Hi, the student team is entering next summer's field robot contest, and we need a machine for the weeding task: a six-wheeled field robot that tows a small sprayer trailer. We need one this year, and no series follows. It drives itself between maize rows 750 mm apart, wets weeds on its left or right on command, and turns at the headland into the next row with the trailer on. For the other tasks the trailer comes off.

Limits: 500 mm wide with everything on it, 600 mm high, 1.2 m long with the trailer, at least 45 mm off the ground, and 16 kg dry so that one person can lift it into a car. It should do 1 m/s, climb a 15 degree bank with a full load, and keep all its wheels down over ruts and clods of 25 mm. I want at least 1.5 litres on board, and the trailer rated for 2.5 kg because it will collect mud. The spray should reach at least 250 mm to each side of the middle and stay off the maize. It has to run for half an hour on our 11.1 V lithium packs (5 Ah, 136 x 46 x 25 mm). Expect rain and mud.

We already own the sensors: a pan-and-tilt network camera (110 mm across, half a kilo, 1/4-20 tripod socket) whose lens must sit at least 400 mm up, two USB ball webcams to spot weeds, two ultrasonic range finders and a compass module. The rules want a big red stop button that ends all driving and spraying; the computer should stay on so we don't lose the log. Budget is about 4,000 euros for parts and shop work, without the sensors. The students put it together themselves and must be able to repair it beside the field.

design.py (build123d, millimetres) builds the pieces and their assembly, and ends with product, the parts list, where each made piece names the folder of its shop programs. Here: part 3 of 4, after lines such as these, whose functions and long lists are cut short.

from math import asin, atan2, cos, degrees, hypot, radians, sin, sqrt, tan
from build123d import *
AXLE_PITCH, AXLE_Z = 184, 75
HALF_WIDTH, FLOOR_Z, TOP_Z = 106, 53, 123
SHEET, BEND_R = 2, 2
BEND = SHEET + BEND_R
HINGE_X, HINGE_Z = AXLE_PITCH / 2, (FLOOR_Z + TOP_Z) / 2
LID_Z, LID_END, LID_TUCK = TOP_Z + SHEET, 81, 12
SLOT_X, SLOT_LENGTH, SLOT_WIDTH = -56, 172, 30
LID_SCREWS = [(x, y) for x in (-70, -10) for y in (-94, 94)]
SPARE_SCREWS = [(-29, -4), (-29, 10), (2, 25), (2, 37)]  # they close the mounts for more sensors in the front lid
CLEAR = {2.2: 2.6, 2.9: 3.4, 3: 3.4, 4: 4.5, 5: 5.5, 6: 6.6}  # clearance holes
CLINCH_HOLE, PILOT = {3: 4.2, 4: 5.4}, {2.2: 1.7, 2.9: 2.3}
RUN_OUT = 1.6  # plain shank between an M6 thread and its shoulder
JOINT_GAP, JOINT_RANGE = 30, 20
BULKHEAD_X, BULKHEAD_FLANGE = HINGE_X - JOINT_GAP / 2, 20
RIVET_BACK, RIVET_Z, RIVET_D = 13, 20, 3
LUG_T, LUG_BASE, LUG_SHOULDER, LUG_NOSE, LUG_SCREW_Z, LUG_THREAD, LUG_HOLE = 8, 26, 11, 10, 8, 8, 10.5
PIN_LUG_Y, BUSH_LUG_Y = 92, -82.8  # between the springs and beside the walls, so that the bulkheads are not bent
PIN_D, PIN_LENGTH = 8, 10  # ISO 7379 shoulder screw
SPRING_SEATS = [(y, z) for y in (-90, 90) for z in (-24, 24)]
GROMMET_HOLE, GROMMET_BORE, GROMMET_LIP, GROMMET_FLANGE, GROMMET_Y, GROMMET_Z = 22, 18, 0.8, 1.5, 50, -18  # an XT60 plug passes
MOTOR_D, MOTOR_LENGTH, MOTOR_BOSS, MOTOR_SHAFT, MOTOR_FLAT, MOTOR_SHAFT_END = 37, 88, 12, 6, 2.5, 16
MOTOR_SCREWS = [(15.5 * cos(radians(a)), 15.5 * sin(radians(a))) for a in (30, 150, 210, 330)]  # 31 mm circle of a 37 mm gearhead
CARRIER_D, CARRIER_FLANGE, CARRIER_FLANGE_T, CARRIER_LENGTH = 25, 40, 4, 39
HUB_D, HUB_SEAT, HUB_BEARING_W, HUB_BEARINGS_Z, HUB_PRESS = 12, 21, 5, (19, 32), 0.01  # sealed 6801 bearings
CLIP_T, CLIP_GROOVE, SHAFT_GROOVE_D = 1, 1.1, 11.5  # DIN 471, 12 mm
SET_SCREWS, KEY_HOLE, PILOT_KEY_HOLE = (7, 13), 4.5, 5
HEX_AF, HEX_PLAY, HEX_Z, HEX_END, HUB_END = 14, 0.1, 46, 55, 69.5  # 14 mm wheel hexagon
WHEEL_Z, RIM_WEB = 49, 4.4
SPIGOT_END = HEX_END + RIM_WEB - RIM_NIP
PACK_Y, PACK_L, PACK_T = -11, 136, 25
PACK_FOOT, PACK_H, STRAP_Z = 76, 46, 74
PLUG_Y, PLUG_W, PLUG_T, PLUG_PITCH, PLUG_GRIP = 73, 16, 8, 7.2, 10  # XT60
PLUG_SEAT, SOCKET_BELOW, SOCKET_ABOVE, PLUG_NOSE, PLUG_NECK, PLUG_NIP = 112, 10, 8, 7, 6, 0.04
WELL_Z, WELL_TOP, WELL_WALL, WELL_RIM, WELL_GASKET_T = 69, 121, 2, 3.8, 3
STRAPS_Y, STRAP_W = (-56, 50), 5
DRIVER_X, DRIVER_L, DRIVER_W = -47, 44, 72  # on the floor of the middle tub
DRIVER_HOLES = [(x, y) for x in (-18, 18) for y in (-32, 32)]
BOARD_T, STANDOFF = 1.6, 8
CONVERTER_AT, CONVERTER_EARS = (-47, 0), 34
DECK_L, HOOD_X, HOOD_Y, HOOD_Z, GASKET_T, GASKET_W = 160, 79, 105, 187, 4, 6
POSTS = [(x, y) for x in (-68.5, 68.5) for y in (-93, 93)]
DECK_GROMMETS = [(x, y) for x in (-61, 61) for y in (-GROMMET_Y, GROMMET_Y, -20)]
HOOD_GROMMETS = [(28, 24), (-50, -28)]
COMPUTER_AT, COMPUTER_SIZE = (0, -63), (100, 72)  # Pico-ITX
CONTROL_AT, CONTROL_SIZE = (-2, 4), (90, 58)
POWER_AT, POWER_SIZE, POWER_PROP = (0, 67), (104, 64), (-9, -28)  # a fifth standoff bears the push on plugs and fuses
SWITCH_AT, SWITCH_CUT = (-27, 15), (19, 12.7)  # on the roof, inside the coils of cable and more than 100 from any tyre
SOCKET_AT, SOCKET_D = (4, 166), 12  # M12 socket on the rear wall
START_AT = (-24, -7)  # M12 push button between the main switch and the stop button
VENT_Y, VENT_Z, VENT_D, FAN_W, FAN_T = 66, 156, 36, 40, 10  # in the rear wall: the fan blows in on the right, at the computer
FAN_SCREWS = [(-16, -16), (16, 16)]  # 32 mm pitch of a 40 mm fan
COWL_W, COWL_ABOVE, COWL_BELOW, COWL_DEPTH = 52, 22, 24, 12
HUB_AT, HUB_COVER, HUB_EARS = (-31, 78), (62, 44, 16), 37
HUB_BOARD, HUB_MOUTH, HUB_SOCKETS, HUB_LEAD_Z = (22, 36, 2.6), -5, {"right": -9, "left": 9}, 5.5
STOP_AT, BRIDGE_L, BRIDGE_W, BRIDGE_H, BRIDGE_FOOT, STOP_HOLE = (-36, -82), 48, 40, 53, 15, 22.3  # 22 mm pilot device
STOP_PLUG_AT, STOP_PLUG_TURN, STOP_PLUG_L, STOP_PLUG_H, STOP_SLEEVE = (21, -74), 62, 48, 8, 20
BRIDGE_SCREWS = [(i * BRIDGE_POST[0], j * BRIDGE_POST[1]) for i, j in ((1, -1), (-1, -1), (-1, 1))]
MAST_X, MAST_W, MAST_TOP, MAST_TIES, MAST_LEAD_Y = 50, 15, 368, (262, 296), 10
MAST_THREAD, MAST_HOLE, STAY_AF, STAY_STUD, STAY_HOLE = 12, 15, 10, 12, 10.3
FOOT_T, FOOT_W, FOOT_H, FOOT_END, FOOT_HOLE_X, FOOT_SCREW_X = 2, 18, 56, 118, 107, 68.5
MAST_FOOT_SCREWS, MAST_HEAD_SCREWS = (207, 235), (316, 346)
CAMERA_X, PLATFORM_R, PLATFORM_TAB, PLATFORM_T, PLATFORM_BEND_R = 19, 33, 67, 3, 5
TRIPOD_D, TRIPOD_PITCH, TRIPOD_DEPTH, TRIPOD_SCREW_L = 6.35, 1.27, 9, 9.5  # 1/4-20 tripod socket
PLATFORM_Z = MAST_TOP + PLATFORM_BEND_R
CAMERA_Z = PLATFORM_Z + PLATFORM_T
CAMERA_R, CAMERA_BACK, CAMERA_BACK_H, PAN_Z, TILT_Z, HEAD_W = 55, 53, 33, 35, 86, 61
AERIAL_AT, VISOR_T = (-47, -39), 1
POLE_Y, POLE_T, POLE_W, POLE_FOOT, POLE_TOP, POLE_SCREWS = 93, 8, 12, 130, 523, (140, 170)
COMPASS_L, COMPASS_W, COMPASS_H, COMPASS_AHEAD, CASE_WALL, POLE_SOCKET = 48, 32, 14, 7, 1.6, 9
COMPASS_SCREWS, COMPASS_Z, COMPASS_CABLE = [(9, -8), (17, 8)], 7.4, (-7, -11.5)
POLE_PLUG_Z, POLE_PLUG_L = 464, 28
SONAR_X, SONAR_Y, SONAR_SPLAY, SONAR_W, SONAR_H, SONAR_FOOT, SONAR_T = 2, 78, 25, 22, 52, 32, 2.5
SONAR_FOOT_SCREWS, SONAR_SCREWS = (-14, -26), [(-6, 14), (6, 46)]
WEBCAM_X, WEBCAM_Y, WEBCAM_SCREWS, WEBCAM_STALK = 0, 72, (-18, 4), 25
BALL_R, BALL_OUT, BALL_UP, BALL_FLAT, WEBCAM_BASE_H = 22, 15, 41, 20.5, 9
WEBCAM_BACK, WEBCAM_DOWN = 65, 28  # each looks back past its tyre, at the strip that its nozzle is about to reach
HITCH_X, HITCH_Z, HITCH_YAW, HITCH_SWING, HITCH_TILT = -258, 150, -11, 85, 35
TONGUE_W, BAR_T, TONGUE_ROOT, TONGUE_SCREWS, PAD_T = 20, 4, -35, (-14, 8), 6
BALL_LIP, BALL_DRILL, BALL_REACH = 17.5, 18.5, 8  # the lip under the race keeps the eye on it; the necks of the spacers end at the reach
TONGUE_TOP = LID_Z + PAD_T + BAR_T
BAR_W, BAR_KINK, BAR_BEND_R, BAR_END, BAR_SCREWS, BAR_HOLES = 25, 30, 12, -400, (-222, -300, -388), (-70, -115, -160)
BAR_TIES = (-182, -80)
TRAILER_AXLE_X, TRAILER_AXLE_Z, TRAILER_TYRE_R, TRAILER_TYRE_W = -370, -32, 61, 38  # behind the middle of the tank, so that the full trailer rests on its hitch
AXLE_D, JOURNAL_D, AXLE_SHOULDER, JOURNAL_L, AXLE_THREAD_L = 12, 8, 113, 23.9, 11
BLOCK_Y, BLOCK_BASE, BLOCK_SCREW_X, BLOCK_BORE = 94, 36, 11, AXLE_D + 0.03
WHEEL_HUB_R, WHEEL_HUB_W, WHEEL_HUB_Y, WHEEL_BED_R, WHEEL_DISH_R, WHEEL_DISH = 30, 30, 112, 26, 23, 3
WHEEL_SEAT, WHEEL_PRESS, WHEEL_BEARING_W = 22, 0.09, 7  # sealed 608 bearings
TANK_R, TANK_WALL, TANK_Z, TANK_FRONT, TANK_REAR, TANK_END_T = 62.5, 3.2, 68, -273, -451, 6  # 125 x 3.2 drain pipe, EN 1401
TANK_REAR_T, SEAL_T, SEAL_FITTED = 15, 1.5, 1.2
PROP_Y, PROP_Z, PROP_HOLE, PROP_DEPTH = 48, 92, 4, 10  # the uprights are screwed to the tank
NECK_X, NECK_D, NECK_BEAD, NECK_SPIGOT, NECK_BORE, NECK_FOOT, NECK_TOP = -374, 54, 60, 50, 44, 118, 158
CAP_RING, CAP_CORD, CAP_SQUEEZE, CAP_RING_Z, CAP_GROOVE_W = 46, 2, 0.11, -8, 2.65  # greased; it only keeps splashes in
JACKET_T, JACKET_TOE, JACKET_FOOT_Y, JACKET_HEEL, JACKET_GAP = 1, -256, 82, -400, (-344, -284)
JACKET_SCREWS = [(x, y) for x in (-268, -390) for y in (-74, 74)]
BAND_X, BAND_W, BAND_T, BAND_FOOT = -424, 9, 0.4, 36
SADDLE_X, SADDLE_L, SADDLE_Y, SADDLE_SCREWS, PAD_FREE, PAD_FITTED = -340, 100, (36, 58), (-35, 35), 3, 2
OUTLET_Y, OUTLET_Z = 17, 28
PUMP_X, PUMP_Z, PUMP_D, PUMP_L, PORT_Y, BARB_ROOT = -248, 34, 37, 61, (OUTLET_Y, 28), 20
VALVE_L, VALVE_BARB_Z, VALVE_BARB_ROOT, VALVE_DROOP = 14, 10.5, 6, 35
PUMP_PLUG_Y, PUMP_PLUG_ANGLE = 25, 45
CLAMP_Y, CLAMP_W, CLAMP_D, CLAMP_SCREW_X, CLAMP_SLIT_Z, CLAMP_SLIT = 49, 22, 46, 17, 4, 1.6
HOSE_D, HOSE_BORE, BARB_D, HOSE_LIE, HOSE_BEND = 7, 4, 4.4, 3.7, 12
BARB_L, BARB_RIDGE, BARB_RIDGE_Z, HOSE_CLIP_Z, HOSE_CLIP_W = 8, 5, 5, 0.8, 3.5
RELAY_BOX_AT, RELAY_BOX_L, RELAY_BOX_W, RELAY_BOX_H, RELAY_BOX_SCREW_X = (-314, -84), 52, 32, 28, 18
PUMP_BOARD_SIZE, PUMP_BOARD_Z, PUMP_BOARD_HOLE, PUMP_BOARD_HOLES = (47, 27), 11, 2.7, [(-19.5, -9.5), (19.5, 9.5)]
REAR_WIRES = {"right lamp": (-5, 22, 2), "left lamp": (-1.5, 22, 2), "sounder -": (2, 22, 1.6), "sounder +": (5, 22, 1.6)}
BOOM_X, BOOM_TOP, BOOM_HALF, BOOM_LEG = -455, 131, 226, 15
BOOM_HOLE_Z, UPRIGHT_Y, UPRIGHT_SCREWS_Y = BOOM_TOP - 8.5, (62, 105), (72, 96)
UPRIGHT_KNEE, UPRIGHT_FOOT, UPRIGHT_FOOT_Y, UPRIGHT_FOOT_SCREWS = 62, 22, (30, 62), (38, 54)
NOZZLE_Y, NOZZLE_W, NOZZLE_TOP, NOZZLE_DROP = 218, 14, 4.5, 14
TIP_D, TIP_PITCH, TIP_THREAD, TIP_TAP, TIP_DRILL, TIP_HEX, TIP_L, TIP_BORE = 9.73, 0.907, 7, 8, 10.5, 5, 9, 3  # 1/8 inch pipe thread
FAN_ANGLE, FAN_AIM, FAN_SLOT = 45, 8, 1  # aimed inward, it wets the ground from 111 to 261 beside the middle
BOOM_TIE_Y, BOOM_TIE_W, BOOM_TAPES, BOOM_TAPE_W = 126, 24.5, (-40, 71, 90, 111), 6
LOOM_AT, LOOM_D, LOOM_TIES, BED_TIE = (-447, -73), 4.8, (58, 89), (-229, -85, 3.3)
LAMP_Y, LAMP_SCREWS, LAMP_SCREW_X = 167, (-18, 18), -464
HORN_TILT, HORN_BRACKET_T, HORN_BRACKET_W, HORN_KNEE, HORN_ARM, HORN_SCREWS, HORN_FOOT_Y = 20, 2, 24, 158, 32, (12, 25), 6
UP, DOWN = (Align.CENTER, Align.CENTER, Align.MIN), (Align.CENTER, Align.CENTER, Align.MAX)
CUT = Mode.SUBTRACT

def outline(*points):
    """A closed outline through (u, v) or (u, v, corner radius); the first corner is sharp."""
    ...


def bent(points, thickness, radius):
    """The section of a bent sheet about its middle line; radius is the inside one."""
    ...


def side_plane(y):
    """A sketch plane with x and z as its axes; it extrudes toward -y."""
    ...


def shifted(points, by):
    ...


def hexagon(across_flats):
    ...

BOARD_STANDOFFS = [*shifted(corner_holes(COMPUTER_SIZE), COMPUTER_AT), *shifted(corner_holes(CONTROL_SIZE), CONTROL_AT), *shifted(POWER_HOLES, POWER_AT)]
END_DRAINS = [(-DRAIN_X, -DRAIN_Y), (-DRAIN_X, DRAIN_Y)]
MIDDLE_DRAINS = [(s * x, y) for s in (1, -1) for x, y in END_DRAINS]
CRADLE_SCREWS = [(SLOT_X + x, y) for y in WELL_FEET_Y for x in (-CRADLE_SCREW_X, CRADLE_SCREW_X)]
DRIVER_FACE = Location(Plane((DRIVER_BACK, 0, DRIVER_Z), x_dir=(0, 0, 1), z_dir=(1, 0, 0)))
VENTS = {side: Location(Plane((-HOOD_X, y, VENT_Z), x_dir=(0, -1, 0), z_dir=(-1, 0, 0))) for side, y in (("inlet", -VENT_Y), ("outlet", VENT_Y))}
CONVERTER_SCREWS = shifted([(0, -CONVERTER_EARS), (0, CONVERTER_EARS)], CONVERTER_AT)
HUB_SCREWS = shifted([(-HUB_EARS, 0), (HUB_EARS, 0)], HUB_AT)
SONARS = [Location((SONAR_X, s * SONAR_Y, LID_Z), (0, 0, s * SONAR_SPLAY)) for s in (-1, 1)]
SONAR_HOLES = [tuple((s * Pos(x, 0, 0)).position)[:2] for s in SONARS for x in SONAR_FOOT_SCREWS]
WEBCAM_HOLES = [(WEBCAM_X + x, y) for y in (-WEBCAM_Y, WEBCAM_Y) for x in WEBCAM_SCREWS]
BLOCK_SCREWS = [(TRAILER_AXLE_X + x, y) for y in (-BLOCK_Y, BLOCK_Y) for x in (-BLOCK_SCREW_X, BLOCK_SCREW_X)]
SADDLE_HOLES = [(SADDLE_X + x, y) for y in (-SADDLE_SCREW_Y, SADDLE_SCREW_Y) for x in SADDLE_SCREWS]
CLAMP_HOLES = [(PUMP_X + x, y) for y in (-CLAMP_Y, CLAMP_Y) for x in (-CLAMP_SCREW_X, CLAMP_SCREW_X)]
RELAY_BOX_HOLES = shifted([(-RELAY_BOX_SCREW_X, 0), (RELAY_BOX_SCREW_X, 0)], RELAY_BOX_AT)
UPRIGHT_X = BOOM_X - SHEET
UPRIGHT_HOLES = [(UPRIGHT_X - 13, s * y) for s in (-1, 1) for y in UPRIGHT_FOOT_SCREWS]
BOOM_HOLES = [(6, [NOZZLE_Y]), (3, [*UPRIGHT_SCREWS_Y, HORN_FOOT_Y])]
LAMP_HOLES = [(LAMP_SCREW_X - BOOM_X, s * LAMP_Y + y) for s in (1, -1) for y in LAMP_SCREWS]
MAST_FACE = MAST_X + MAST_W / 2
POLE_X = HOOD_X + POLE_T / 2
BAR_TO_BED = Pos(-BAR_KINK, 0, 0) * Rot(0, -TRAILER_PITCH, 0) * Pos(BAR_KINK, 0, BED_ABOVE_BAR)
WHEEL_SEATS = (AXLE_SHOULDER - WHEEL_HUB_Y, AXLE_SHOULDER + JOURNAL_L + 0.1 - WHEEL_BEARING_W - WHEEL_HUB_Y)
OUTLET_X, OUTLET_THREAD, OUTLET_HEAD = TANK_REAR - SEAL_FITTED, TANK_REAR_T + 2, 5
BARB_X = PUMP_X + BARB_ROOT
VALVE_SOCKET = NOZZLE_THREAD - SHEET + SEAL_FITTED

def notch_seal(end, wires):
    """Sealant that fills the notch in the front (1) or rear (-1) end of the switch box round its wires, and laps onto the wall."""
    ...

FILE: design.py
def make_rear_notch_seal():
    return notch_seal(-1, REAR_WIRES)


def make_boom():
    """An angle, about the top of its front face."""
    with BuildPart() as boom:
        extrude(side_plane(0) * outline((0, 0), (-BOOM_LEG, 0), (-BOOM_LEG, -SHEET), (-SHEET, -SHEET), (-SHEET, -BOOM_LEG), (0, -BOOM_LEG)), BOOM_HALF, both=True)
        with BuildSketch(Plane.YZ):
            for screw, places in BOOM_HOLES:
                with Locations([(s * y, BOOM_HOLE_Z - BOOM_TOP) for s in (-1, 1) for y in places]):
                    Circle(CLEAR[screw] / 2)
        extrude(amount=-SHEET, mode=CUT)
        with Locations(LAMP_HOLES):
            Cylinder(CLEAR[3] / 2, SHEET, align=DOWN, mode=CUT)
    return boom.part


def make_boom_tape():
    """Holds the lead of the left lamp on the boom."""
    x, low, high = LAMP_SCREW_X - BOOM_X, BAND_T / 2, 2.6 + BAND_T / 2
    with BuildPart() as tape:
        extrude(side_plane(0) * bent([(-BOOM_LEG, low), (x - 3, low), (x - 1.2, high), (x + 1.2, high), (x + 3, low), (0, low)], BAND_T, 0.8), BOOM_TAPE_W / 2, both=True)
    return tape.part


def upright(side):
    """A web behind the boom that tapers to a foot folded to the rear."""
    (inner, outer), (toe_in, toe_out), top, ankle = UPRIGHT_Y, UPRIGHT_FOOT_Y, BOOM_TOP - SHEET - 0.5, 12
    web = [(toe_in, ankle), (toe_out, ankle), (outer, UPRIGHT_KNEE, 10), (outer, top, 2), (inner, top, 2), (PROP_Y - 8, PROP_Z + 8, 8)]
    with BuildPart() as post:
        extrude(side_plane(side * toe_in) * bent([(-SHEET / 2, ankle), (-SHEET / 2, SHEET / 2), (-UPRIGHT_FOOT, SHEET / 2)], SHEET, BEND_R), toe_out - toe_in, dir=(0, side, 0))
        extrude(Plane.YZ * outline(*((side * p[0], *p[1:]) for p in web)), SHEET, dir=(-1, 0, 0))
        with BuildSketch(Plane.YZ):
            with Locations([(side * y, BOOM_HOLE_Z) for y in UPRIGHT_SCREWS_Y]):
                Circle(CLEAR[3] / 2)
            with Locations((side * PROP_Y, PROP_Z)):
                Circle(PROP_HOLE / 2)
        extrude(amount=-SHEET, mode=CUT)
        with Locations([(x - UPRIGHT_X, y) for x, y in UPRIGHT_HOLES if side * y > 0]):
            Cylinder(CLEAR[4] / 2, SHEET, align=UP, mode=CUT)
    return post.part


def make_left_upright():
    return upright(1)


def make_right_upright():
    return upright(-1)


def make_lamp():
    with BuildPart() as lamp:
        with BuildSketch():
            RectangleRounded(17, 56, 2)
        extrude(amount=11)
        fillet(lamp.faces().sort_by(Axis.Z)[-1].edges(), 1)
        with Locations((-4, 0, 11)), GridLocations(0, 13, 1, 3):  # lenses
            Cylinder(2.2, 1.7, align=UP)
        fillet(lamp.edges().group_by(Axis.Z)[-1], 1.5)
        with Locations([(0, y) for y in LAMP_SCREWS]):
            Cylinder(1.5, 6, align=UP, mode=CUT)
    return lamp.part


HORN_SEAT = Pos(HORN_BRACKET_T / 2, 0, HORN_KNEE) * Rot(0, HORN_TILT, 0) * Pos(0, 0, HORN_BRACKET_T / 2)


def make_sounder_bracket():
    """From the boom's front face, in the trailer's heights."""
    t = HORN_BRACKET_T
    tip = (HORN_SEAT * Pos(-HORN_ARM, 0, -t / 2)).position
    with BuildPart() as bracket:
        extrude(side_plane(0) * bent([(t / 2, BOOM_TOP - BOOM_LEG), (t / 2, HORN_KNEE), (tip.X, tip.Z)], t, t), HORN_BRACKET_W / 2, both=True)
        with BuildSketch(Plane.YZ):
            with Locations((-HORN_FOOT_Y, BOOM_HOLE_Z), (HORN_FOOT_Y, BOOM_HOLE_Z)):
                Circle(CLEAR[3] / 2)
        extrude(amount=t, mode=CUT)
        with Locations([HORN_SEAT * Pos(-x, 0, 0) for x in HORN_SCREWS]):
            Cylinder(CLEAR[3] / 2, t, align=DOWN, mode=CUT)
    return bracket.part


def make_sounder():
    with BuildPart() as sounder:
        with Locations((-10, 0)):
            Box(52, 36, 24, align=UP)
        fillet(sounder.edges(), 1.5)
        with Locations([(-x, 0) for x in HORN_SCREWS]):
            Cylinder(1.5, 6, align=UP, mode=CUT)
        with Locations(Plane.YZ.offset(-36)), Locations((0, 12)), GridLocations(0, 5, 1, 3):  # sound slots
            Box(24, 2, 4, mode=CUT)
    return sounder.part


# ---------------------------------------------------------------- standard parts

def screw(d, length, head="button"):
    """ISO 7380 button head, ISO 4762 cap head or a pan-head tapping screw; the shank points to -z."""
    wide, high, key = {"button": {3: (5.7, 1.65, 2), 4: (7.6, 2.2, 2.5), 5: (9.5, 2.75, 3), 6: (10.5, 3.3, 4), TRIPOD_D: (11.1, 3.35, 4)}, "cap": {3: (5.5, 3, 2.5), 4: (7, 4, 3), 6: (10, 6, 5)},
                       "tapping": {2.2: (4.2, 1.8, 1.2), 2.9: (5.5, 2.4, 1.6)}}[head][d]
    tip = (0.1 * d, 0.8 * d) if head == "tapping" else (0.38 * d, 0.12 * d)
    crown = [(wide / 2, 0.15 * high), (0.42 * wide, 0.6 * high, wide / 3), (0.22 * wide, high)] if head == "button" else [(wide / 2, high, 0.1 * d if head == "cap" else 0.35 * d)]
    with BuildPart() as part:
        revolve(Plane.XZ * outline((0, -length), (tip[0], -length), (d / 2, tip[1] - length), (d / 2, 0), (wide / 2, 0), *crown, (0, high)), Axis.Z)
        extrude(Plane.XY.offset(high) * hexagon(key), -0.55 * high, mode=CUT)
    return part.part


def set_screw(d, length):
    with BuildPart() as part:
        Cylinder(d / 2, length, align=DOWN)
        chamfer(part.edges().sort_by(Axis.Z)[0], 0.12 * d)
        extrude(hexagon(d / 2), -0.39 * length, mode=CUT)
    return part.part


def locknut(d):
    """ISO 10511."""
    flats, body, height = {3: (5.5, 2.4, 4), 4: (7, 3.2, 5), 5: (8, 4.7, 6.2), 6: (10, 5.2, 7), 12: (15, 3, 3)}[d]
    with BuildPart() as part:
        extrude(hexagon(flats), body)
        Cylinder(0.47 * flats, height, align=UP)
        Cylinder(d / 2, height, align=UP, mode=CUT)
    return part.part


def clinch_nut(d):
    wide, high = {3: (6.3, 1.5), 4: (7.9, 2)}[d]
    with BuildPart() as part:
        Cylinder(wide / 2, high, align=UP)
        Cylinder(CLINCH_HOLE[d] / 2, 0.9, align=DOWN)
        Cylinder(d / 2, 2 * wide, mode=CUT)
    return part.part


def make_rivet():
    grip, r = 2 * SHEET, RIVET_D / 2
    with BuildPart() as rivet:
        revolve(Plane.XZ * outline((0, 1.8), (2.6, 1.8, 1.7), (2.6, 0), (r, 0), (r, -grip), (2.6, -grip), (2.6, -grip - 1.8, 1.7), (0, -grip - 1.8)), Axis.Z)
    return rivet.part


def o_ring(bore, cord):
    with BuildPart() as part:
        Torus((bore + cord) / 2, cord / 2)
    return part.part


# ---------------------------------------------------------------- places

FLIP, TO_X, TO_BACK, TO_Y, TO_RIGHT, ABOUT = Rot(180, 0, 0), Rot(0, 90, 0), Rot(0, -90, 0), Rot(-90, 0, 0), Rot(90, 0, 0), Rot(0, 0, 180)
ENDS = {"front": Pos(AXLE_PITCH, 0, 0), "rear": Pos(-AXLE_PITCH, 0, 0) * ABOUT}
TUBS = {"middle": ABOUT, **ENDS}
SIDES = {"left": 1, "right": -1}
HANDS = {"front": 1, "rear": -1}  # both battery plugs are on the left
DRIVES = {f"{tub} {side}": (tub, Location(Plane((TUBS[tub].position.X, s * HALF_WIDTH, AXLE_Z), x_dir=(s, 0, 0), z_dir=(0, s, 0)))) for tub in TUBS for side, s in SIDES.items()}
BULKHEADS = {"middle fore": ("middle", Pos(BULKHEAD_X, 0, HINGE_Z)), "middle aft": ("middle", ABOUT * Pos(BULKHEAD_X, 0, HINGE_Z)),
             **{f"{end} end": (end, at * ABOUT * Pos(BULKHEAD_X, 0, HINGE_Z)) for end, at in ENDS.items()}}
HITCH = Pos(HITCH_X, 0, HITCH_Z) * Rot(0, 0, HITCH_YAW)
EYE = HITCH * Pos(0, 0, -BAR_T / 2)
BED = EYE * BAR_TO_BED
STUBS = {side: BED * Pos(TRAILER_AXLE_X, 0, TRAILER_AXLE_Z) * (TO_Y if s > 0 else TO_RIGHT) for side, s in SIDES.items()}
CAMERA = Pos(CAMERA_X, 0, CAMERA_Z)
BRIDGE = Pos(*STOP_AT, HOOD_Z)
COMPASS = Pos(POLE_X + COMPASS_AHEAD, POLE_Y, POLE_TOP - POLE_SOCKET)
SWITCH_BOX = BED * Pos(*RELAY_BOX_AT, 0)
BOOM = BED * Pos(BOOM_X, 0, 0)
FLOOR_BOARD_Z, DECK_BOARD_Z = FLOOR_Z + STANDOFF, TOP_Z + STANDOFF


def on(body, frame, points=((0, 0),), z=0, turn=Location(), tag=None):
    """Copies on one body: (body, tag for the order of assembly, place)."""
    return [(body, tag or body, frame * Pos(p[0], p[1], p[2] if len(p) > 2 else z) * turn) for p in points]


def on_tubs(tubs, *how, **more):
    return [copy for tub, frame in tubs.items() for copy in on(tub, frame, *how, **more)]


def on_wells(ys, z):
    return [copy for end, hand in HANDS.items() for copy in on(end, ENDS[end], [(SLOT_X, hand * y, z) for y in ys])]


def on_vents(sides, *how, **more):
    return [copy for side in sides for copy in on("middle", VENTS[side], *how, tag=side, **more)]


def on_drives(points=((0, 0),), z=0, turn=Location(), turning=False):
    return [copy for name, (tub, frame) in DRIVES.items() for copy in on(f"{name} wheel" if turning else tub, frame, points, z, turn, name)]


def on_bulkheads(points, turn=Location()):
    return [copy for name, (tub, frame) in BULKHEADS.items() for copy in on(tub, frame, points, 0, turn, name)]


def on_stubs(heights, turning=True):
    return [copy for side, frame in STUBS.items() for copy in on(f"{side} trailer wheel" if turning else "trailer", frame, [(0, 0, z) for z in heights], tag=side)]


def on_middle(*how, **more):
    return on("middle", Location(), *how, **more)


def on_bed(*how, **more):
    return on("trailer", BED, *how, **more)


def both(x, ys, z):
    return [(x, s * y, z) for s in (1, -1) for y in ys]


SONAR_FRAMES = [ENDS["front"] * s for s in SONARS]
SONAR_FACE = Location(Plane((0, 0, 0), x_dir=(0, 1, 0), z_dir=(1, 0, 0)))
PUMPS = {side: BED * Pos(PUMP_X, 0, PUMP_Z) * (TO_Y if s > 0 else TO_RIGHT) for side, s in SIDES.items()}
HORN = BOOM * HORN_SEAT
VALVES = [BED * Pos(BOOM_X, s * NOZZLE_Y, BOOM_HOLE_Z) * TO_X * Rot(0, 0, s * (VALVE_DROOP - 90)) for s in (1, -1)]
NOZZLES = [BED * Pos(UPRIGHT_X, s * NOZZLE_Y, BOOM_HOLE_Z) * SONAR_FACE * Rot(0, 0, -s * FAN_AIM) for s in (1, -1)]
BARBS = [(f"{hose} hose-{k}", frame) for n, (side, s) in enumerate(SIDES.items()) for hose, k, frame in (
    ("Suction", n + 1, BED * Pos(OUTLET_X - OUTLET_HEAD, s * OUTLET_Y, OUTLET_Z) * TO_BACK * ABOUT), ("Suction", n + 1, BED * Pos(BARB_X, s * PORT_Y[0], PUMP_Z) * TO_X),
    (side.title(), 1, BED * Pos(BARB_X, s * PORT_Y[1], PUMP_Z) * TO_X), (side.title(), 1, VALVES[n] * Pos(VALVE_BARB_ROOT, 0, VALVE_BARB_Z) * TO_X))]
STALKS = {side: Pos(-AXLE_PITCH - WEBCAM_X - WEBCAM_STALK, s * WEBCAM_Y, LID_Z + WEBCAM_BASE_H) * Rot(0, 0, 90 - 90 * s) for side, s in SIDES.items()}
WEBCAMS = {side: STALKS[side] * Pos(0, BALL_OUT, BALL_UP) * Rot(0, 0, s * WEBCAM_BACK) for side, s in SIDES.items()}
DRIVERS = {"middle": TUBS["middle"] * Pos(DRIVER_X, 0, FLOOR_BOARD_Z), **{end: frame * DRIVER_FACE for end, frame in ENDS.items()}}
START = Pos(*START_AT, HOOD_Z)
POLE_PLUG = Pos(POLE_X, POLE_Y - POLE_W / 2, POLE_PLUG_Z) * TO_RIGHT * Rot(0, 0, 90)
STOP_PLUG = Pos(*STOP_PLUG_AT, HOOD_Z) * Rot(0, 0, STOP_PLUG_TURN)
PLACES = {
    "Middle tub": on_middle(),
    "End tub": on_tubs(ENDS),
    "Front lid": on("front", ENDS["front"]),
    "Rear lid": on("rear", ENDS["rear"]),
    "Lid screw": on_tubs(ENDS, LID_SCREWS, LID_Z),
    "Blanking screw": on("front", ENDS["front"], SPARE_SCREWS, LID_Z),
    "Clinch nut M3": [*on_tubs(ENDS, LID_SCREWS, TOP_Z - SHEET, FLIP), *on_middle(CONVERTER_SCREWS, FLOOR_Z, FLIP), *on_middle([(HOOD_X - SHEET, POLE_Y, z) for z in POLE_SCREWS], turn=TO_BACK, tag="hood"),
                      *on("front", ENDS["front"], SPARE_SCREWS, TOP_Z, FLIP, "lid"), *on_middle(HUB_SCREWS, HOOD_Z - SHEET, FLIP, tag="hood")],
    "Clinch nut M4": on_middle(POSTS, TOP_Z - SHEET, FLIP),
    "Bulkhead": on_bulkheads([(0, 0)]),
    "Bulkhead seal": on_bulkheads([(0, 0)]),
    "Nose seal": on_tubs(ENDS, both(0, [HALF_WIDTH - BEND / 2], 0)),
    "Drain plug": [*on_middle(MIDDLE_DRAINS, FLOOR_Z), *on_tubs(ENDS, END_DRAINS, FLOOR_Z)],
    "Rivet": [*on_bulkheads([(-RIVET_BACK, HALF_WIDTH, z) for z in (-RIVET_Z, RIVET_Z)], TO_Y), *on_bulkheads([(-RIVET_BACK, -HALF_WIDTH, z) for z in (-RIVET_Z, RIVET_Z)], TO_RIGHT)],
    "Pin lug": on_bulkheads([(0, PIN_LUG_Y)], TO_Y),
    "Bush lug": on_bulkheads([(0, BUSH_LUG_Y)], TO_Y),
    "Hinge bush": on_bulkheads([(JOINT_GAP / 2, BUSH_LUG_Y - LUG_T / 2)], TO_Y),

    "Hinge pin": on_bulkheads([(JOINT_GAP / 2, PIN_LUG_Y - LUG_T / 2 - PIN_LENGTH)], TO_RIGHT),
    "Lug screw": on_bulkheads([(-SHEET, y, z) for y in (PIN_LUG_Y, BUSH_LUG_Y) for z in (-LUG_SCREW_Z, LUG_SCREW_Z)], TO_BACK),
    "Buffer": on_bulkheads([(0, y, z) for y, z in SPRING_SEATS], TO_X),
    "Centring spring": [c for c in on_bulkheads([(0, y, z) for y, z in SPRING_SEATS], TO_X) if c[0] == "middle"],
    "Cable boot": [c for c in on_bulkheads(both(0, [GROMMET_Y], GROMMET_Z), TO_X) if c[0] == "middle"],
    "Grommet": [*on_middle(DECK_GROMMETS, LID_Z, tag="deck"), *on_middle(HOOD_GROMMETS, HOOD_Z, tag="hood")],
    "Gearmotor": on_drives(),
    "Gearmotor shaft": on_drives(turning=True),
    "Motor screw": on_drives(MOTOR_SCREWS, CARRIER_FLANGE_T),
    "Carrier": on_drives(),
    "Hub bearing outer ring": on_drives([(0, 0, z) for z in HUB_BEARINGS_Z]),
    "Hub bearing inner ring": on_drives([(0, 0, z) for z in HUB_BEARINGS_Z], turning=True),
    "Bearing spacer": on_drives(z=HUB_BEARINGS_Z[0] + HUB_BEARING_W, turning=True),
    "Motor pilot": on_drives(),
    "Shaft circlip": on_drives(z=HUB_BEARINGS_Z[0] - CLIP_GROOVE, turning=True),
    "Hub shaft": on_drives(turning=True),
    "Hub set screw": on_drives([(0, MOTOR_FLAT + 4, z) for z in SET_SCREWS], turn=TO_Y, turning=True),
    "Key hole plug": on_drives([(0, CARRIER_D / 2, z) for z in SET_SCREWS], turn=TO_Y),
    "V-ring": on_drives(z=CARRIER_LENGTH, turning=True),
    "Rim": on_drives(z=WHEEL_Z, turning=True),
    "Tyre": on_drives(z=WHEEL_Z, turning=True),
    "Tyre foam": on_drives(z=WHEEL_Z, turning=True),
    "Wheel washer": [*on_drives(z=SPIGOT_END, turning=True), *on_stubs([WHEEL_HUB_Y + WHEEL_SEATS[1] + WHEEL_BEARING_W], False)],
    "Wheel nut": [*on_drives(z=SPIGOT_END + 1.6, turning=True), *on_stubs([WHEEL_HUB_Y + WHEEL_SEATS[1] + WHEEL_BEARING_W + 1.6], False)],
    "Battery": on_wells([PACK_Y], PACK_FOOT),
    "Battery plug": on_wells([PLUG_Y], PLUG_SEAT + SOCKET_ABOVE),
    "Battery socket": on_wells([PLUG_Y], PLUG_SEAT),
    "Cradle": on("front", ENDS["front"]),
    "Rear cradle": on("rear", ENDS["rear"]),
    "Cradle gasket": on_tubs(ENDS, z=WELL_TOP),
    "Battery strap": on_wells(STRAPS_Y, 0),
    "Cradle screw": on_tubs(ENDS, CRADLE_SCREWS, FLOOR_Z, FLIP),
    "Motor driver": on_tubs(DRIVERS),
    "Driver screw": on_tubs({end: DRIVERS[end] for end in ENDS}, DRIVER_HOLES, BOARD_T),
    "Standoff": [*on("middle", DRIVERS["middle"], DRIVER_HOLES, -STANDOFF), *on_middle(BOARD_STANDOFFS, TOP_Z, tag="deck")],
    "Board screw": [*on("middle", DRIVERS["middle"], DRIVER_HOLES, BOARD_T), *on_middle(BOARD_STANDOFFS, DECK_BOARD_Z + BOARD_T, tag="deck"),
                    *on_middle(CONVERTER_SCREWS, FLOOR_Z + SHEET + 2)],
    "Converter": on_middle([CONVERTER_AT], FLOOR_Z + SHEET, Rot(0, 0, 90)),
    "Deck": on_middle(z=TOP_Z),
    "Computer": on_middle([COMPUTER_AT], DECK_BOARD_Z),
    "Control board": on_middle([CONTROL_AT], DECK_BOARD_Z),
    "Power board": on_middle([POWER_AT], DECK_BOARD_Z),
    "Post": on_middle(POSTS, LID_Z, Rot(0, 0, 30)),
    "Gasket": on_middle(z=LID_Z),
    "Hood": on_middle(),
    "Hood screw": on_middle([(*POSTS[0], HOOD_Z + SHEET), *POSTS[1:]], HOOD_Z),
    "Corner seal": [c for k, (i, j) in enumerate(((1, 1), (-1, 1), (-1, -1), (1, -1))) for c in on_middle([(i * HOOD_X, j * HOOD_Y)], turn=Rot(0, 0, 90 * k))],
    "Mast lead seal": on_middle(HOOD_GROMMETS[:1], HOOD_Z),
    "Rear lead seal": on_middle(HOOD_GROMMETS[1:], HOOD_Z),
    "Main switch": on_middle([SWITCH_AT], HOOD_Z),
    "Trailer socket": on_middle([(-HOOD_X, *SOCKET_AT)], turn=TO_BACK),
    "Start button": on("middle", START),
    "Socket nut": [*on_middle([(SHEET - HOOD_X, *SOCKET_AT)], turn=TO_X), *on("middle", START, z=-SHEET, turn=FLIP)],
    "Cowl": on_vents(VENTS),
    "Fan": on_vents(["inlet"], z=-SHEET),
    "Fan screw": on_vents(["inlet"], FAN_SCREWS, COWL_DEPTH),
    "Cowl screw": on_vents(["outlet"], FAN_SCREWS, COWL_DEPTH),
    "USB hub": on_middle([HUB_AT], HOOD_Z),
    "Webcam plug": on_middle(shifted([(HUB_MOUTH, y) for y in HUB_SOCKETS.values()], HUB_AT), HOOD_Z + HUB_LEAD_Z),
    "Hub cover": on_middle([HUB_AT], HOOD_Z),
    "Cover screw": on_middle(HUB_SCREWS, HOOD_Z + SHEET),
    "Hub seal": on_middle([HUB_AT], HOOD_Z),
    "Stop bridge": on("middle", BRIDGE),
    "Stop button": on("middle", BRIDGE, z=BRIDGE_H),
    "Stop mushroom": on("stop mushroom", BRIDGE, z=BRIDGE_H),
    "Stop contact": on("middle", BRIDGE, z=BRIDGE_H - SHEET),
    "Screw M3": [*on_middle(shifted(BRIDGE_SCREWS, STOP_AT), HOOD_Z + SHEET, tag="hood"), *on("front", ENDS["front"], SONAR_HOLES, LID_Z + SONAR_T),
                 *on_bed(both(BOOM_X, UPRIGHT_SCREWS_Y, BOOM_HOLE_Z) + both(BOOM_X + HORN_BRACKET_T, [HORN_FOOT_Y], BOOM_HOLE_Z), turn=TO_X, tag="boom")],
    "Locknut M3": [*on_middle(shifted(BRIDGE_SCREWS, STOP_AT), HOOD_Z - SHEET, FLIP, tag="hood"), *on("front", ENDS["front"], SONAR_HOLES, TOP_Z, FLIP),
                   *on_bed(both(UPRIGHT_X - SHEET, UPRIGHT_SCREWS_Y, BOOM_HOLE_Z) + both(UPRIGHT_X, [HORN_FOOT_Y], BOOM_HOLE_Z), turn=TO_BACK, tag="boom"),
                   *on_vents(["inlet"], FAN_SCREWS, -SHEET - FAN_T, FLIP), *on_vents(["outlet"], FAN_SCREWS, -SHEET, FLIP)],
    "Mast": on_middle([(MAST_X, 0, HOOD_Z)]),
    "Mast foot": on_middle([(MAST_FACE, 0, HOOD_Z)]),
    "Mast stay": on_middle([(MAST_X, 0, LID_Z)], turn=Rot(0, 0, 30)),
    "Mast bolt": on_middle([(MAST_X, 0, LID_Z)], turn=FLIP),
    "Mast tie": on_middle([(MAST_X, 0, z) for z in MAST_TIES], turn=TO_Y),
    "Mast screw": on_middle([(MAST_FACE + t, 0, z) for t, heights in ((FOOT_T, MAST_FOOT_SCREWS), (PLATFORM_T, MAST_HEAD_SCREWS)) for z in heights], turn=TO_X),
    "Screw M4": [*on_middle([(FOOT_SCREW_X, 0, HOOD_Z + FOOT_T)], tag="hood"), *on_bed(JACKET_SCREWS, JACKET_T, tag="jacket"), *on_bed(UPRIGHT_HOLES, SHEET, tag="boom")],
    "Locknut M4": [*on_middle([(FOOT_SCREW_X, 0, HOOD_Z - SHEET)], turn=FLIP * Rot(0, 0, 30), tag="hood"), *on_bed(JACKET_SCREWS, -SHEET, FLIP, tag="jacket"), *on_bed(UPRIGHT_HOLES, -SHEET, FLIP, tag="boom")],
    "Platform": on_middle([(CAMERA_X, 0, PLATFORM_Z)]),
    "Camera base": on("middle", CAMERA),
    "Camera yoke": on("camera yoke", CAMERA, z=PAN_Z),
    "Camera head": on("camera head", CAMERA, z=TILT_Z),
    "Camera screw": on("middle", CAMERA, z=-PLATFORM_T, turn=FLIP),
    "Aerial": on("middle", CAMERA, [AERIAL_AT]),
    "Visor": on("middle", CAMERA, z=CAMERA_BACK_H),
    "Pole": on_middle([(POLE_X, POLE_Y, POLE_FOOT)]),
    "Pole washer": on_middle([(HOOD_X + POLE_T, POLE_Y, z) for z in POLE_SCREWS], turn=TO_X),
    "Pole screw": on_middle([(HOOD_X + POLE_T + 0.5, POLE_Y, z) for z in POLE_SCREWS], turn=TO_X),
    "Pole plug": on("middle", POLE_PLUG),
    "Stop plug": on("middle", STOP_PLUG),
    "Compass case": on("middle", COMPASS),
    "Compass lid": on("middle", COMPASS, z=COMPASS_H - CASE_WALL),
    "Compass": on("middle", COMPASS, z=COMPASS_Z),
    "Small screw": [*on("middle", COMPASS, COMPASS_SCREWS, COMPASS_Z + 1), *on("trailer", SWITCH_BOX, PUMP_BOARD_HOLES, PUMP_BOARD_Z + BOARD_T)],
    "Sonar bracket": [c for k, s in enumerate(SONAR_FRAMES) for c in on("front", s, tag=k + 1)],
    "Sonar": [c for k, s in enumerate(SONAR_FRAMES) for c in on("front", s * SONAR_FACE, tag=k + 1)],
    "Short screw": [*(c for k, s in enumerate(SONAR_FRAMES) for c in on("front", s * SONAR_FACE, SONAR_SCREWS, -SONAR_T, FLIP, k + 1)), *on("rear", ENDS["rear"], WEBCAM_HOLES, TOP_Z, FLIP),
                    *on("trailer", BOOM, LAMP_HOLES, BOOM_TOP - SHEET, FLIP, "lamp"),
                    *on("trailer", HORN, [(-x, 0) for x in HORN_SCREWS], -HORN_BRACKET_T, FLIP, "sounder")],
    "Webcam foot": on("rear", ENDS["rear"], both(WEBCAM_X, [-WEBCAM_Y], LID_Z)),
    "Webcam stalk": [c for frame in STALKS.values() for c in on("rear", frame)],
    "Webcam": [c for frame in WEBCAMS.values() for c in on("rear", frame)],
    "Tongue pad": on("rear", ENDS["rear"], z=LID_Z),
    "Tongue": on("rear", ENDS["rear"], z=LID_Z + PAD_T),
    "Tongue screw": on("rear", ENDS["rear"], [(x, 0) for x in TONGUE_SCREWS], TONGUE_TOP),
    "Drawbar screw": on_bed([(x, 0) for x in BAR_SCREWS]),
    "Locknut M5": [*on("rear", ENDS["rear"], [(x, 0) for x in TONGUE_SCREWS], TOP_Z, FLIP), *on_bed([(x, 0) for x in BAR_SCREWS], -SHEET - BAR_T, FLIP)],
    "Hitch spacer": on("rear", Pos(HITCH_X, 0, TONGUE_TOP)),
    "Hitch ball": on("rear", HITCH),
    "Ball spacer": [*on("rear", HITCH), *on("rear", HITCH, turn=FLIP)],
    "Hitch race": on("trailer", HITCH),
    "Hitch pin": on("rear", HITCH, z=BALL_REACH),
    "Hitch nut": on("rear", Pos(HITCH_X, 0, TONGUE_TOP - BAR_T) * FLIP),
    "Drawbar": on("trailer", EYE),
    "Trailer bed": on_bed(),
    "Axle block": on_bed(both(TRAILER_AXLE_X, [BLOCK_Y], -SHEET), turn=TO_Y * Rot(0, 0, 90)),
    "Block screw": on_bed(BLOCK_SCREWS),
    "Axle set screw": on_bed(both(TRAILER_AXLE_X, [BLOCK_Y], TRAILER_AXLE_Z - AXLE_D / 2 - 4), turn=FLIP),
    "Trailer axle": on("trailer", STUBS["left"]),
    "Trailer hub": on_stubs([WHEEL_HUB_Y]),
    "Trailer tyre": on_stubs([WHEEL_HUB_Y]),
    "Trailer bearing outer ring": on_stubs([WHEEL_HUB_Y + z for z in WHEEL_SEATS]),
    "Trailer bearing inner ring": on_stubs([WHEEL_HUB_Y + z for z in WHEEL_SEATS], False),
    "Trailer spacer": on_stubs([WHEEL_HUB_Y + WHEEL_SEATS[0] + WHEEL_BEARING_W], False),
    "Saddle": [*on_bed([(SADDLE_X, 0)]), *on_bed([(SADDLE_X, 0)], turn=ABOUT)],
    "Saddle pad": [*on_bed([(SADDLE_X, 0)]), *on_bed([(SADDLE_X, 0)], turn=ABOUT)],
    "Bed screw": [*on_bed(SADDLE_HOLES, -SHEET, FLIP, tag="saddle"), *on_bed(RELAY_BOX_HOLES, -SHEET, FLIP, tag="box")],
    "Tank shell": on_bed([(TANK_REAR, 0, TANK_Z)], turn=SONAR_FACE),
    "Tank front": on_bed([(TANK_FRONT, 0, TANK_Z)], turn=TO_BACK),
    "Tank rear": on("trailer", BED * Pos(TANK_REAR, 0, TANK_Z) * SONAR_FACE),
    "Outlet seal": on_bed(both(TANK_REAR, [OUTLET_Y], OUTLET_Z), turn=TO_BACK),
    "Outlet": on_bed(both(OUTLET_X, [OUTLET_Y], OUTLET_Z), turn=TO_BACK),
    "Prop spacer": on_bed(both(TANK_REAR, [PROP_Y], PROP_Z), turn=TO_BACK),
    "Prop screw": on_bed(both(UPRIGHT_X - SHEET, [PROP_Y], PROP_Z), turn=TO_BACK),
    "Jacket": on_bed(),
    "Jacket band": on_bed([(BAND_X, 0)]),
    "Neck": on_bed([(NECK_X, 0)]),
    "Filler cap": on("filler cap", BED, [(NECK_X, 0, NECK_TOP)]),
    "Cap seal": on("filler cap", BED, [(NECK_X, 0, NECK_TOP + CAP_RING_Z)]),
    "Pump": [c for side, frame in PUMPS.items() for c in on("trailer", frame, tag=side)],
    "Pump plug": [c for side, s in SIDES.items() for c in on("trailer", BED * Pos(PUMP_X, s * PUMP_PLUG_Y, PUMP_Z) * Rot(0, 90 - PUMP_PLUG_ANGLE, 0), z=PUMP_D / 2, tag=side)],
    "Pump clamp": [c for side, s in SIDES.items() for c in on_bed([(PUMP_X, s * CLAMP_Y)], tag=side)],
    "Clamp screw": on_bed(CLAMP_HOLES, -SHEET, FLIP),
    "Pump band": on("trailer", PUMPS["left"]),
    "Suction hose": on_bed(both(0, [OUTLET_Y], 0)),
    "Left hose": on_bed(),
    "Right hose": on_bed(),
    "Hose clip": [c for hose, frame in BARBS for c in on("trailer", frame, z=HOSE_CLIP_Z, tag=hose)],
    "Switch box": on("trailer", SWITCH_BOX),
    "Switch box lid": on("trailer", SWITCH_BOX, z=RELAY_BOX_H - CASE_WALL),
    "Switch box tie": on("trailer", SWITCH_BOX, turn=Rot(0, 0, 90)),
    "Front notch seal": on("trailer", SWITCH_BOX),
    "Rear notch seal": on("trailer", SWITCH_BOX),
    "Pump board": on("trailer", SWITCH_BOX, z=PUMP_BOARD_Z),
    "Boom": on("trailer", BOOM, z=BOOM_TOP),
    "Left upright": on_bed([(UPRIGHT_X, 0)]),
    "Right upright": on_bed([(UPRIGHT_X, 0)]),
    "Nozzle": [c for frame in NOZZLES for c in on("trailer", frame)],
    "Fan tip": [c for frame in NOZZLES for c in on("trailer", frame, [(0, -NOZZLE_DROP, -NOZZLE_W / 2)], turn=TO_Y)],
    "Nozzle seal": on_bed(both(BOOM_X + VALVE_SOCKET - SEAL_T, [NOZZLE_Y], BOOM_HOLE_Z), turn=TO_X),
    "Boom tie": on_bed(both(BOOM_X - BOOM_LEG + BOOM_TIE_W / 2, [BOOM_TIE_Y], BOOM_TOP)),
    "Drawbar tie": on_bed([(x, 0) for x in BAR_TIES], -SHEET, Rot(0, 0, 90)),
    "Boom tape": on("trailer", BOOM, [(0, y) for y in BOOM_TAPES], BOOM_TOP),
    "Loom tie": [*on_bed([(*LOOM_AT, z) for z in LOOM_TIES]), *on_bed([BED_TIE], turn=TO_BACK)],
    "Check valve": [c for frame in VALVES for c in on("trailer", frame)],
    "Lamp": on_bed(both(LAMP_SCREW_X, [LAMP_Y], BOOM_TOP)),
    "Sounder bracket": on("trailer", BOOM),
    "Sounder": on("trailer", HORN),
}


def copies(name, piece):
    return [place * piece for _, _, place in PLACES[name]]


# ---------------------------------------------------------------- pieces

def made(folder, material, finish, **more):
    return {"folder": folder, "material": material, "finish": finish, **more}


def bought(name, finish, material, grams, **more):
    return {"bought": name, "finish": finish, "material": material, "grams": grams, **more}


def standard(name):
    return {"bought": name, "finish": "stainless steel"}


def tapped(d, pitch, points, z0, z1, male=False):
    return [{"male": male, "d": d, "pitch": pitch, "from": [x, y, z0], "to": [x, y, z1]} for x, y in points]


SHEET_AL, BAR_AL, STAINLESS, CENTRE = "aluminium 5052-H32", "aluminium 6061-T6", "stainless steel 303", [(0, 0)]
BRIGHT, BLACK, PIPE_GREY = "aluminium", "#1b1b1e plastic", "#9aa1a8 plastic"
GEARMOTOR = "DC planetary gear motor 37 mm 12 V 20 W, 30:1, 180 rpm, with 16-pulse Hall sensor"
TYRE = "monster truck tyre 150 x 88 with foam insert"
PAN_TILT = "pan-and-tilt network camera 12 V 9 W with geared stepper motors"
STOP = "emergency stop button 22 mm, 40 mm mushroom, latching, twist to release"
WEBCAM = "USB ball webcam 5 V 1 W with stalk and foot"
BALL_JOINT = "spherical plain bearing GE10 10 x 19 x 9, stainless, PTFE-lined"
HOSE = bought("washer hose 4 x 7", "black rubber", "rubber EPDM", 14, tube=HOSE_D)
PIECES = {
    "Middle tub": made("middle_tub", SHEET_AL, BRIGHT),
    "End tub": made("end_tub", SHEET_AL, BRIGHT),
    "Front lid": made("front_lid", SHEET_AL, "#eeeef2 paint"),
    "Rear lid": made("rear_lid", SHEET_AL, "#eeeef2 paint"),
    "Bulkhead": made("bulkhead", SHEET_AL, BRIGHT),
    "Pin lug": made("pin_lug", BAR_AL, BRIGHT),
    "Bush lug": made("bush_lug", BAR_AL, BRIGHT),
    "Hinge bush": made("hinge_bush", "acetal (POM)", "white plastic"),
    "Centring spring": made("centring_spring", "spring steel", "#8e1c26 paint"),
    "Carrier": made("carrier", BAR_AL, BRIGHT),
    "Bearing spacer": made("bearing_spacer", BAR_AL, BRIGHT),
    "Motor pilot": made("motor_pilot", BAR_AL, BRIGHT),
    "Hub shaft": made("hub_shaft", STAINLESS, "stainless steel", threads=tapped(6, 1, CENTRE, SPIGOT_END + RUN_OUT, HUB_END, True)),
    "Rim": made("rim", "ASA", "#f0f0ee plastic"),
    "Cradle": made("cradle", "PETG", BLACK),
    "Rear cradle": made("rear_cradle", "PETG", BLACK),
    "Cradle gasket": made("cradle_gasket", "foam", "light grey foam"),
    "Deck": made("deck", SHEET_AL, BRIGHT),
    "Gasket": made("gasket", "foam", "light grey foam"),
    "Hood": made("hood", SHEET_AL, BRIGHT),
    "Cowl": made("cowl", "ASA", "#f0f0ee plastic"),
    "Hub cover": made("hub_cover", "ASA", "#f0f0ee plastic"),
    "Control board": made("control_board", "FR4", "green"),
    "Power board": made("power_board", "FR4", "green"),
    "Pump board": made("pump_board", "FR4", "green"),
    "Stop bridge": made("stop_bridge", SHEET_AL, BRIGHT),
    "Mast": made("mast", BAR_AL, BRIGHT),
    "Mast foot": made("mast_foot", "steel DC01", "zinc steel"),
    "Platform": made("platform", "structural steel S355", "zinc steel"),
    "Visor": made("visor", "acrylic", "#c9ccd6 plastic"),
    "Pole": made("pole", "mahogany", "mahogany"),
    "Compass case": made("compass_case", "ASA", "#dfe6ee plastic"),
    "Compass lid": made("compass_lid", "ASA", "#dfe6ee plastic"),
    "Sonar bracket": made("sonar_bracket", SHEET_AL, BRIGHT),
    "Tongue": made("tongue", BAR_AL, BRIGHT),
    "Tongue pad": made("tongue_pad", BAR_AL, BRIGHT),
    "Hitch spacer": made("hitch_spacer", STAINLESS, "stainless steel"),
    "Drawbar": made("drawbar", BAR_AL, BRIGHT),
    "Trailer bed": made("trailer_bed", SHEET_AL, BRIGHT),
    "Axle block": made("axle_block", BAR_AL, BRIGHT),
    "Trailer axle": made("trailer_axle", STAINLESS, "stainless steel"),
    "Trailer hub": made("trailer_hub", "acetal (POM)", "#d3d6d4 plastic"),
    "Trailer spacer": made("trailer_spacer", BAR_AL, BRIGHT),
    "Saddle": made("saddle", "PETG", PIPE_GREY),
    "Tank shell": made("tank_shell", "PVC", PIPE_GREY),
    "Tank front": made("tank_front", "PVC", PIPE_GREY),
    "Tank rear": made("tank_rear", "PVC", PIPE_GREY),
    "Neck": made("neck", "PVC", PIPE_GREY),
    "Filler cap": made("filler_cap", "PVC", PIPE_GREY),
    "Jacket": made("jacket", SHEET_AL, BRIGHT),
    "Pump clamp": made("pump_clamp", "PETG", PIPE_GREY),
    "Switch box": made("switch_box", "ASA", BLACK),
    "Switch box lid": made("switch_box_lid", "ASA", BLACK),
    "Boom": made("boom", "aluminium 6063-T6", BRIGHT),
    "Left upright": made("left_upright", SHEET_AL, BRIGHT),
    "Right upright": made("right_upright", SHEET_AL, BRIGHT),
    "Nozzle": made("nozzle", STAINLESS, "stainless steel"),
    "Sounder bracket": made("sounder_bracket", SHEET_AL, "black paint"),
    "Gearmotor": bought(GEARMOTOR, "zinc steel", "steel", 310, threads=tapped(3, 0.5, MOTOR_SCREWS, -SHEET, -SHEET - 5.5)),
    "Gearmotor shaft": bought(GEARMOTOR, "steel", "steel", 6),
    "Hub bearing outer ring": {"bought": "BEARING 6801"},
    "Hub bearing inner ring": {"bought": "BEARING 6801"},
    "Trailer bearing outer ring": {"bought": "BEARING 608"},
    "Trailer bearing inner ring": {"bought": "BEARING 608"},
    "Shaft circlip": bought("circlip DIN 471 12 x 1", "stainless steel", "stainless spring steel 301", 0.5, flexible=True),
    "V-ring": bought("V-ring seal VA-18", "black rubber", "rubber NBR", 0.8),
    "Tyre": bought(TYRE, "#2c2a2a rubber", "rubber NR", 270),
    "Tyre foam": bought(TYRE, "grey foam", "foam", 30),
    "Hinge pin": bought("shoulder screw ISO 7379 8 x 10, M6, with locking patch", "stainless steel", "stainless steel 304", 12, threads=tapped(6, 1, CENTRE, -PIN_LENGTH, -PIN_LENGTH - 11, True)),
    "Buffer": bought("push-in rubber buffer 11 x 10", "black rubber", "rubber NR", 1),
    "Grommet": bought("split rubber grommet for a 22 mm hole", "black rubber", "rubber EPDM", 1),
    "Cable boot": bought("convoluted cable boot for two 22 mm holes, 30 long", "black rubber", "rubber EPDM", 4),
    "Drain plug": bought("push-in drain plug with splash cap, for an 8 mm hole", "black rubber", "rubber EPDM", 0.3),
    "Battery": bought("lithium-polymer battery 3S 11.1 V 5 Ah, 136 x 46 x 25, with protection board, thermistor and balance lead", "#22c3a0 plastic", "plastic", 390),
    "Battery strap": bought("releasable cable tie 5 mm", "white plastic", "PA6", 1, flexible=True),
    **dict.fromkeys(["Switch box tie", "Mast tie", "Boom tie", "Drawbar tie"], bought("cable tie 5 mm", "white plastic", "PA6", 1, flexible=True)),
    "Loom tie": bought("cable tie 2.5 mm", BLACK, "PA6", 0.2, flexible=True),
    "Battery plug": bought("XT60 female plug with angled cap, 2 poles, 60 A", "#aab2c0 plastic", "PA6", 6),
    "Battery socket": bought("XT60 male panel socket, 2 poles, 60 A", "#aab2c0 plastic", "PA6", 4),
    "Hose clip": bought("ear clip for a 7 mm hose", "stainless steel", "stainless steel 304", 0.5, flexible=True),
    "Jacket band": bought("cloth tape 9 mm", "#5c6078 plastic", "PE", 1, flexible=True),
    "Key hole plug": bought("rubber blanking plug for a 4.5 mm hole", "black rubber", "rubber EPDM", 0.1),
    "Boom tape": bought("cloth tape 6 mm", BLACK, "PE", 0.1, flexible=True),
    **{name: bought("bead of neutral-cure silicone sealant", "#c4c7cb rubber", "silicone", grams)
       for name, grams in {"Corner seal": 1.3, "Mast lead seal": 1, "Rear lead seal": 1, "Bulkhead seal": 1.5, "Nose seal": 0.4, "Hub seal": 0.6}.items()},
    **dict.fromkeys(["Front notch seal", "Rear notch seal"], bought("bead of polyurethane sealant", "black rubber", "rubber PU", 0.3)),
    "Mast stay": bought("hexagon spacer M6 x 60, male-female", "stainless steel", "stainless steel 303", 40,
                        threads=tapped(6, 1, CENTRE, HOOD_Z - SHEET - LID_Z, HOOD_Z - SHEET - LID_Z + STAY_STUD, True) + tapped(6, 1, CENTRE, 0, STAY_STUD + 2)),
    "Saddle pad": bought("self-adhesive closed-cell foam tape 3 mm", "black foam", "foam", 1),
    "Prop spacer": bought("round spacer 3.2 x 8 x 6", "aluminium", "aluminium", 0.7),
    "Outlet seal": bought("sealing washer 8 x 12 x 1.5", "black rubber", "rubber EPDM", 0.1),
    "Nozzle seal": bought("sealing washer 2.5 x 5 x 1.5", "black rubber", "rubber EPDM", 0.1),
    "Motor driver": bought("dual motor driver 6-30 V, 2 x 10 A, with encoder inputs, current limit and 0.5 s watchdog, varnished", "green", "FR4", 60),
    "Converter": bought("DC-DC converter 9-18 V to 12 V 4 A, potted", "aluminium", "aluminium", 95),
    "Computer": bought("Pico-ITX computer 12 V 13 W with heat sink, fan and two fused 12 V outlets", "#27513a plastic", "FR4", 225),
    "USB hub": bought("USB hub module 5 V, 2 type A ports, with lead", "green", "FR4", 10),
    "Webcam plug": bought("USB type A plug, moulded on its lead", BLACK, "PVC", 5),
    "Fan": bought("fan 40 x 40 x 10, 12 V 1 W", BLACK, "PBT", 15),
    "Start button": bought("push button M12, momentary, IP67", "#f0f0ee plastic", "PA6", 5, threads=tapped(12, 1, CENTRE, 0, -12, True)),
    "Post": bought("hexagon spacer M4 x 60, male-female", "stainless steel", "stainless steel 303", 19, threads=tapped(4, 0.7, CENTRE, 0, -8, True) + tapped(4, 0.7, CENTRE, HOOD_Z - SHEET - LID_Z, HOOD_Z - SHEET - LID_Z - 10)),
    "Main switch": bought("sealed snap-in rocker switch 12 V 16 A, IP67", "#a9adb6 plastic", "PA6", 5),
    "Trailer socket": bought("M12 panel socket with plug, 5 poles, 4 A, IP67", BLACK, "PA6", 18, threads=tapped(12, 1, CENTRE, 0, -9, True)),
    "Socket nut": bought("panel nut M12 x 1", "nickel", "brass", 2, threads=tapped(12, 1, CENTRE, 0, 3)),
    "Stop button": bought(STOP, "#3d434b plastic", "PA6", 25, threads=tapped(22, 1, CENTRE, 0, -12, True)),
    "Stop mushroom": bought(STOP, "#e8323c plastic", "PA6", 15),
    "Stop contact": bought("contact block, normally closed, 6 A, with M22 mounting ring", BLACK, "PA6", 25, threads=tapped(22, 1, CENTRE, 0, -11)),
    "Camera base": bought(PAN_TILT, "#26272c plastic", "ABS", 230, threads=tapped(TRIPOD_D, TRIPOD_PITCH, CENTRE, 0, TRIPOD_DEPTH) + tapped(6, 0.75, [AERIAL_AT], 0, 7)),
    "Camera yoke": bought(PAN_TILT, BLACK, "ABS", 110),
    "Camera head": bought(PAN_TILT, "#26272c plastic", "ABS", 160),
    "Camera screw": bought("button head screw 1/4-20 x 3/8", "stainless steel", "stainless steel 304", 4, threads=tapped(TRIPOD_D, TRIPOD_PITCH, CENTRE, 0, -TRIPOD_SCREW_L, True)),
    "Aerial": bought("2.4 GHz rod aerial", BLACK, "TPE", 9, threads=tapped(6, 0.75, CENTRE, 0, 6, True)),
    "Pole plug": bought("ribbon cable plug and socket, 4 poles", BLACK, "PA6", 3),
    "Stop plug": bought("in-line plug and socket, 2 poles, IP67", "#45484f plastic", "PA6", 4),
    "Compass": bought("compass module I2C 5 V", "green", "FR4", 2),
    "Sonar": bought("ultrasonic range finder I2C 5 V", "aluminium", "FR4", 12, threads=tapped(3, 0.5, SONAR_SCREWS, 0, 5.2)),
    "Webcam foot": bought(WEBCAM, "#2f3038 plastic", "ABS", 40, threads=tapped(3, 0.5, [(x, 0) for x in WEBCAM_SCREWS], 0, 6)),
    "Webcam stalk": bought(WEBCAM, BLACK, "ABS", 6),
    "Webcam": bought(WEBCAM, BLACK, "ABS", 44),
    "Hitch ball": bought(BALL_JOINT, "stainless steel", "stainless steel 420", 6),
    "Hitch race": bought(BALL_JOINT, "stainless steel", "stainless steel 420", 5),
    "Ball spacer": bought("misalignment spacer for a 10 mm ball and an M6 bolt", "stainless steel", "stainless steel 303", 3),
    "Trailer tyre": bought("cellular rubber tyre 122 x 38 with a bead in its bore", "#2c2a2a rubber", "rubber NR", 170),
    "Outlet": bought("suction fitting M8 with 0.3 mm mesh strainer and 4 mm barb", "white plastic", "PP", 2, threads=tapped(8, 1.25, CENTRE, 0, -OUTLET_THREAD, True)),
    "Cap seal": {"bought": f"ORING {CAP_RING}x{CAP_CORD}", "material": "rubber EPDM"},
    "Pump": bought("self-priming diaphragm pump 12 V 12 W, 0.7 L/min, with a bypass that opens at 1.5 bar", "#4a4c54 plastic", "PP", 170),
    "Pump plug": bought("sealed pump plug, 2 poles", "#d8414d plastic", "PA6", 2),
    "Pump band": bought("worm-drive clip 37 mm", "stainless steel", "stainless steel 304", 9),
    "Check valve": bought("check valve 0.1 bar, M6 socket to swivelling 4 mm barb", "blackened steel", "stainless steel 316", 7, threads=tapped(6, 1, CENTRE, 0, VALVE_SOCKET)),
    "Suction hose": HOSE, "Left hose": HOSE, "Right hose": HOSE,
    "Fan tip": bought("flat-fan nozzle tip 1/8 inch, 45 degrees, 1 L/min at 2 bar", "stainless steel", "stainless steel 303", 10, threads=tapped(TIP_D, TIP_PITCH, CENTRE, 0, TIP_THREAD, True)),
    "Lamp": bought("LED signal lamp 12 V 0.5 W", "#33353a plastic", "PC", 14, threads=tapped(3, 0.5, [(0, y) for y in LAMP_SCREWS], 0, 6)),
    "Sounder": bought("piezo sounder 12 V 2 W", "#33353a plastic", "ABS", 45, threads=tapped(3, 0.5, [(-x, 0) for x in HORN_SCREWS], 0, 6)),
    **{name: standard(size) for size, names in {
        "ISO7380 M3x6": ["Lid screw", "Blanking screw", "Cover screw", "Board screw", "Short screw"], "ISO7380 M3x10": ["Screw M3"], "ISO7380 M3x12": ["Pole screw"], "ISO4762 M3x10": ["Motor screw"],
        "ISO7380 M3x20": ["Cowl screw"], "ISO7380 M3x30": ["Fan screw"], "TAPPING 2.9x6.5": ["Driver screw"],
        "ISO7380 M4x8": ["Lug screw", "Block screw"], "ISO7380 M4x10": ["Hood screw", "Screw M4"], "ISO4762 M4x12": ["Mast screw"],
        "ISO7380 M5x14": ["Drawbar screw"], "ISO7380 M5x20": ["Tongue screw"], "ISO4762 M6x12": ["Mast bolt"], "ISO4762 M6x35": ["Hitch pin"],
        "ISO4026 M4x4": ["Hub set screw", "Axle set screw"], "TAPPING 2.2x6.5": ["Small screw"], "TAPPING 2.9x9.5": ["Cradle screw", "Bed screw"], "TAPPING 2.9x16": ["Clamp screw", "Prop screw"],
        "ISO10511 M3": ["Locknut M3"], "ISO10511 M4": ["Locknut M4"], "ISO7040 M5": ["Locknut M5"], "ISO7040 M6": ["Wheel nut", "Hitch nut"], "ISO7089 M6": ["Wheel washer"], "ISO7089 M3": ["Pole washer"],
        "CLINCH M3": ["Clinch nut M3"], "CLINCH M4": ["Clinch nut M4"], "STANDOFF M3x8": ["Standoff"]}.items() for name in names},
    "Rivet": {"bought": "RIVET 3x4", "finish": "aluminium"},
}


# ---------------------------------------------------------------- joins and order of assembly

def named(name, *tags):
    """The names of a piece's copies that carry one of these tags; all of them, without tags."""
    return [f"{name}-{k}" for k, (_, tag, _) in enumerate(PLACES[name], 1) if not tags or tag in tags]

def place_of(copy):
    name, _, number = copy.rpartition("-")
    return PLACES[name][int(number) - 1][2]


def point(frame, *at):
    return [round(v, 4) for v in (frame * Pos(*at)).position]


def way(frame, *along):
    return [round(v, 6) + 0.0 for v in (frame * Pos(*along)).position - frame.position]


def put(names, along=(0, 0, 1), travel=40):
    """Steps that bring these copies in, each along that direction of its own frame."""
    steps = {}
    for copy in names:
        steps.setdefault(tuple(way(place_of(copy), *along)), []).append(copy)
    return [{"put": some, "from": list(direction), "travel": travel} for direction, some in steps.items()]


def group(name, *steps):
    return [{"group": name, "steps": [step for some in steps for step in some]}]


def bring(name, frame, along=(0, 0, 1), travel=80):
    return [{"put": ["@" + name], "from": way(frame, *along), "travel": travel}]


def first(*names):
    return [{"put": list(names)}]


def poured(*pieces):
    return [{"put": [copy for name in pieces for copy in named(name)], "in_place": "poured"}]


def pairs(ones, others, how):
    return [[a, b, how] for k, a in enumerate(ones) for b in [others[k * len(others) // len(ones)]]]


BELOW, AHEAD, BEHIND = (0, 0, -1), (1, 0, 0), (-1, 0, 0)
TUB_COPY = {"middle": "Middle tub-1", "front": "End tub-1", "rear": "End tub-2"}
CRADLE_COPY = {"front": "Cradle-1", "rear": "Rear cradle-1"}
SHEET_OF = {**TUB_COPY, "deck": "Deck-1", "hood": "Hood-1", "lid": "Front lid-1", **{name: named("Bulkhead", name)[0] for name in BULKHEADS}}
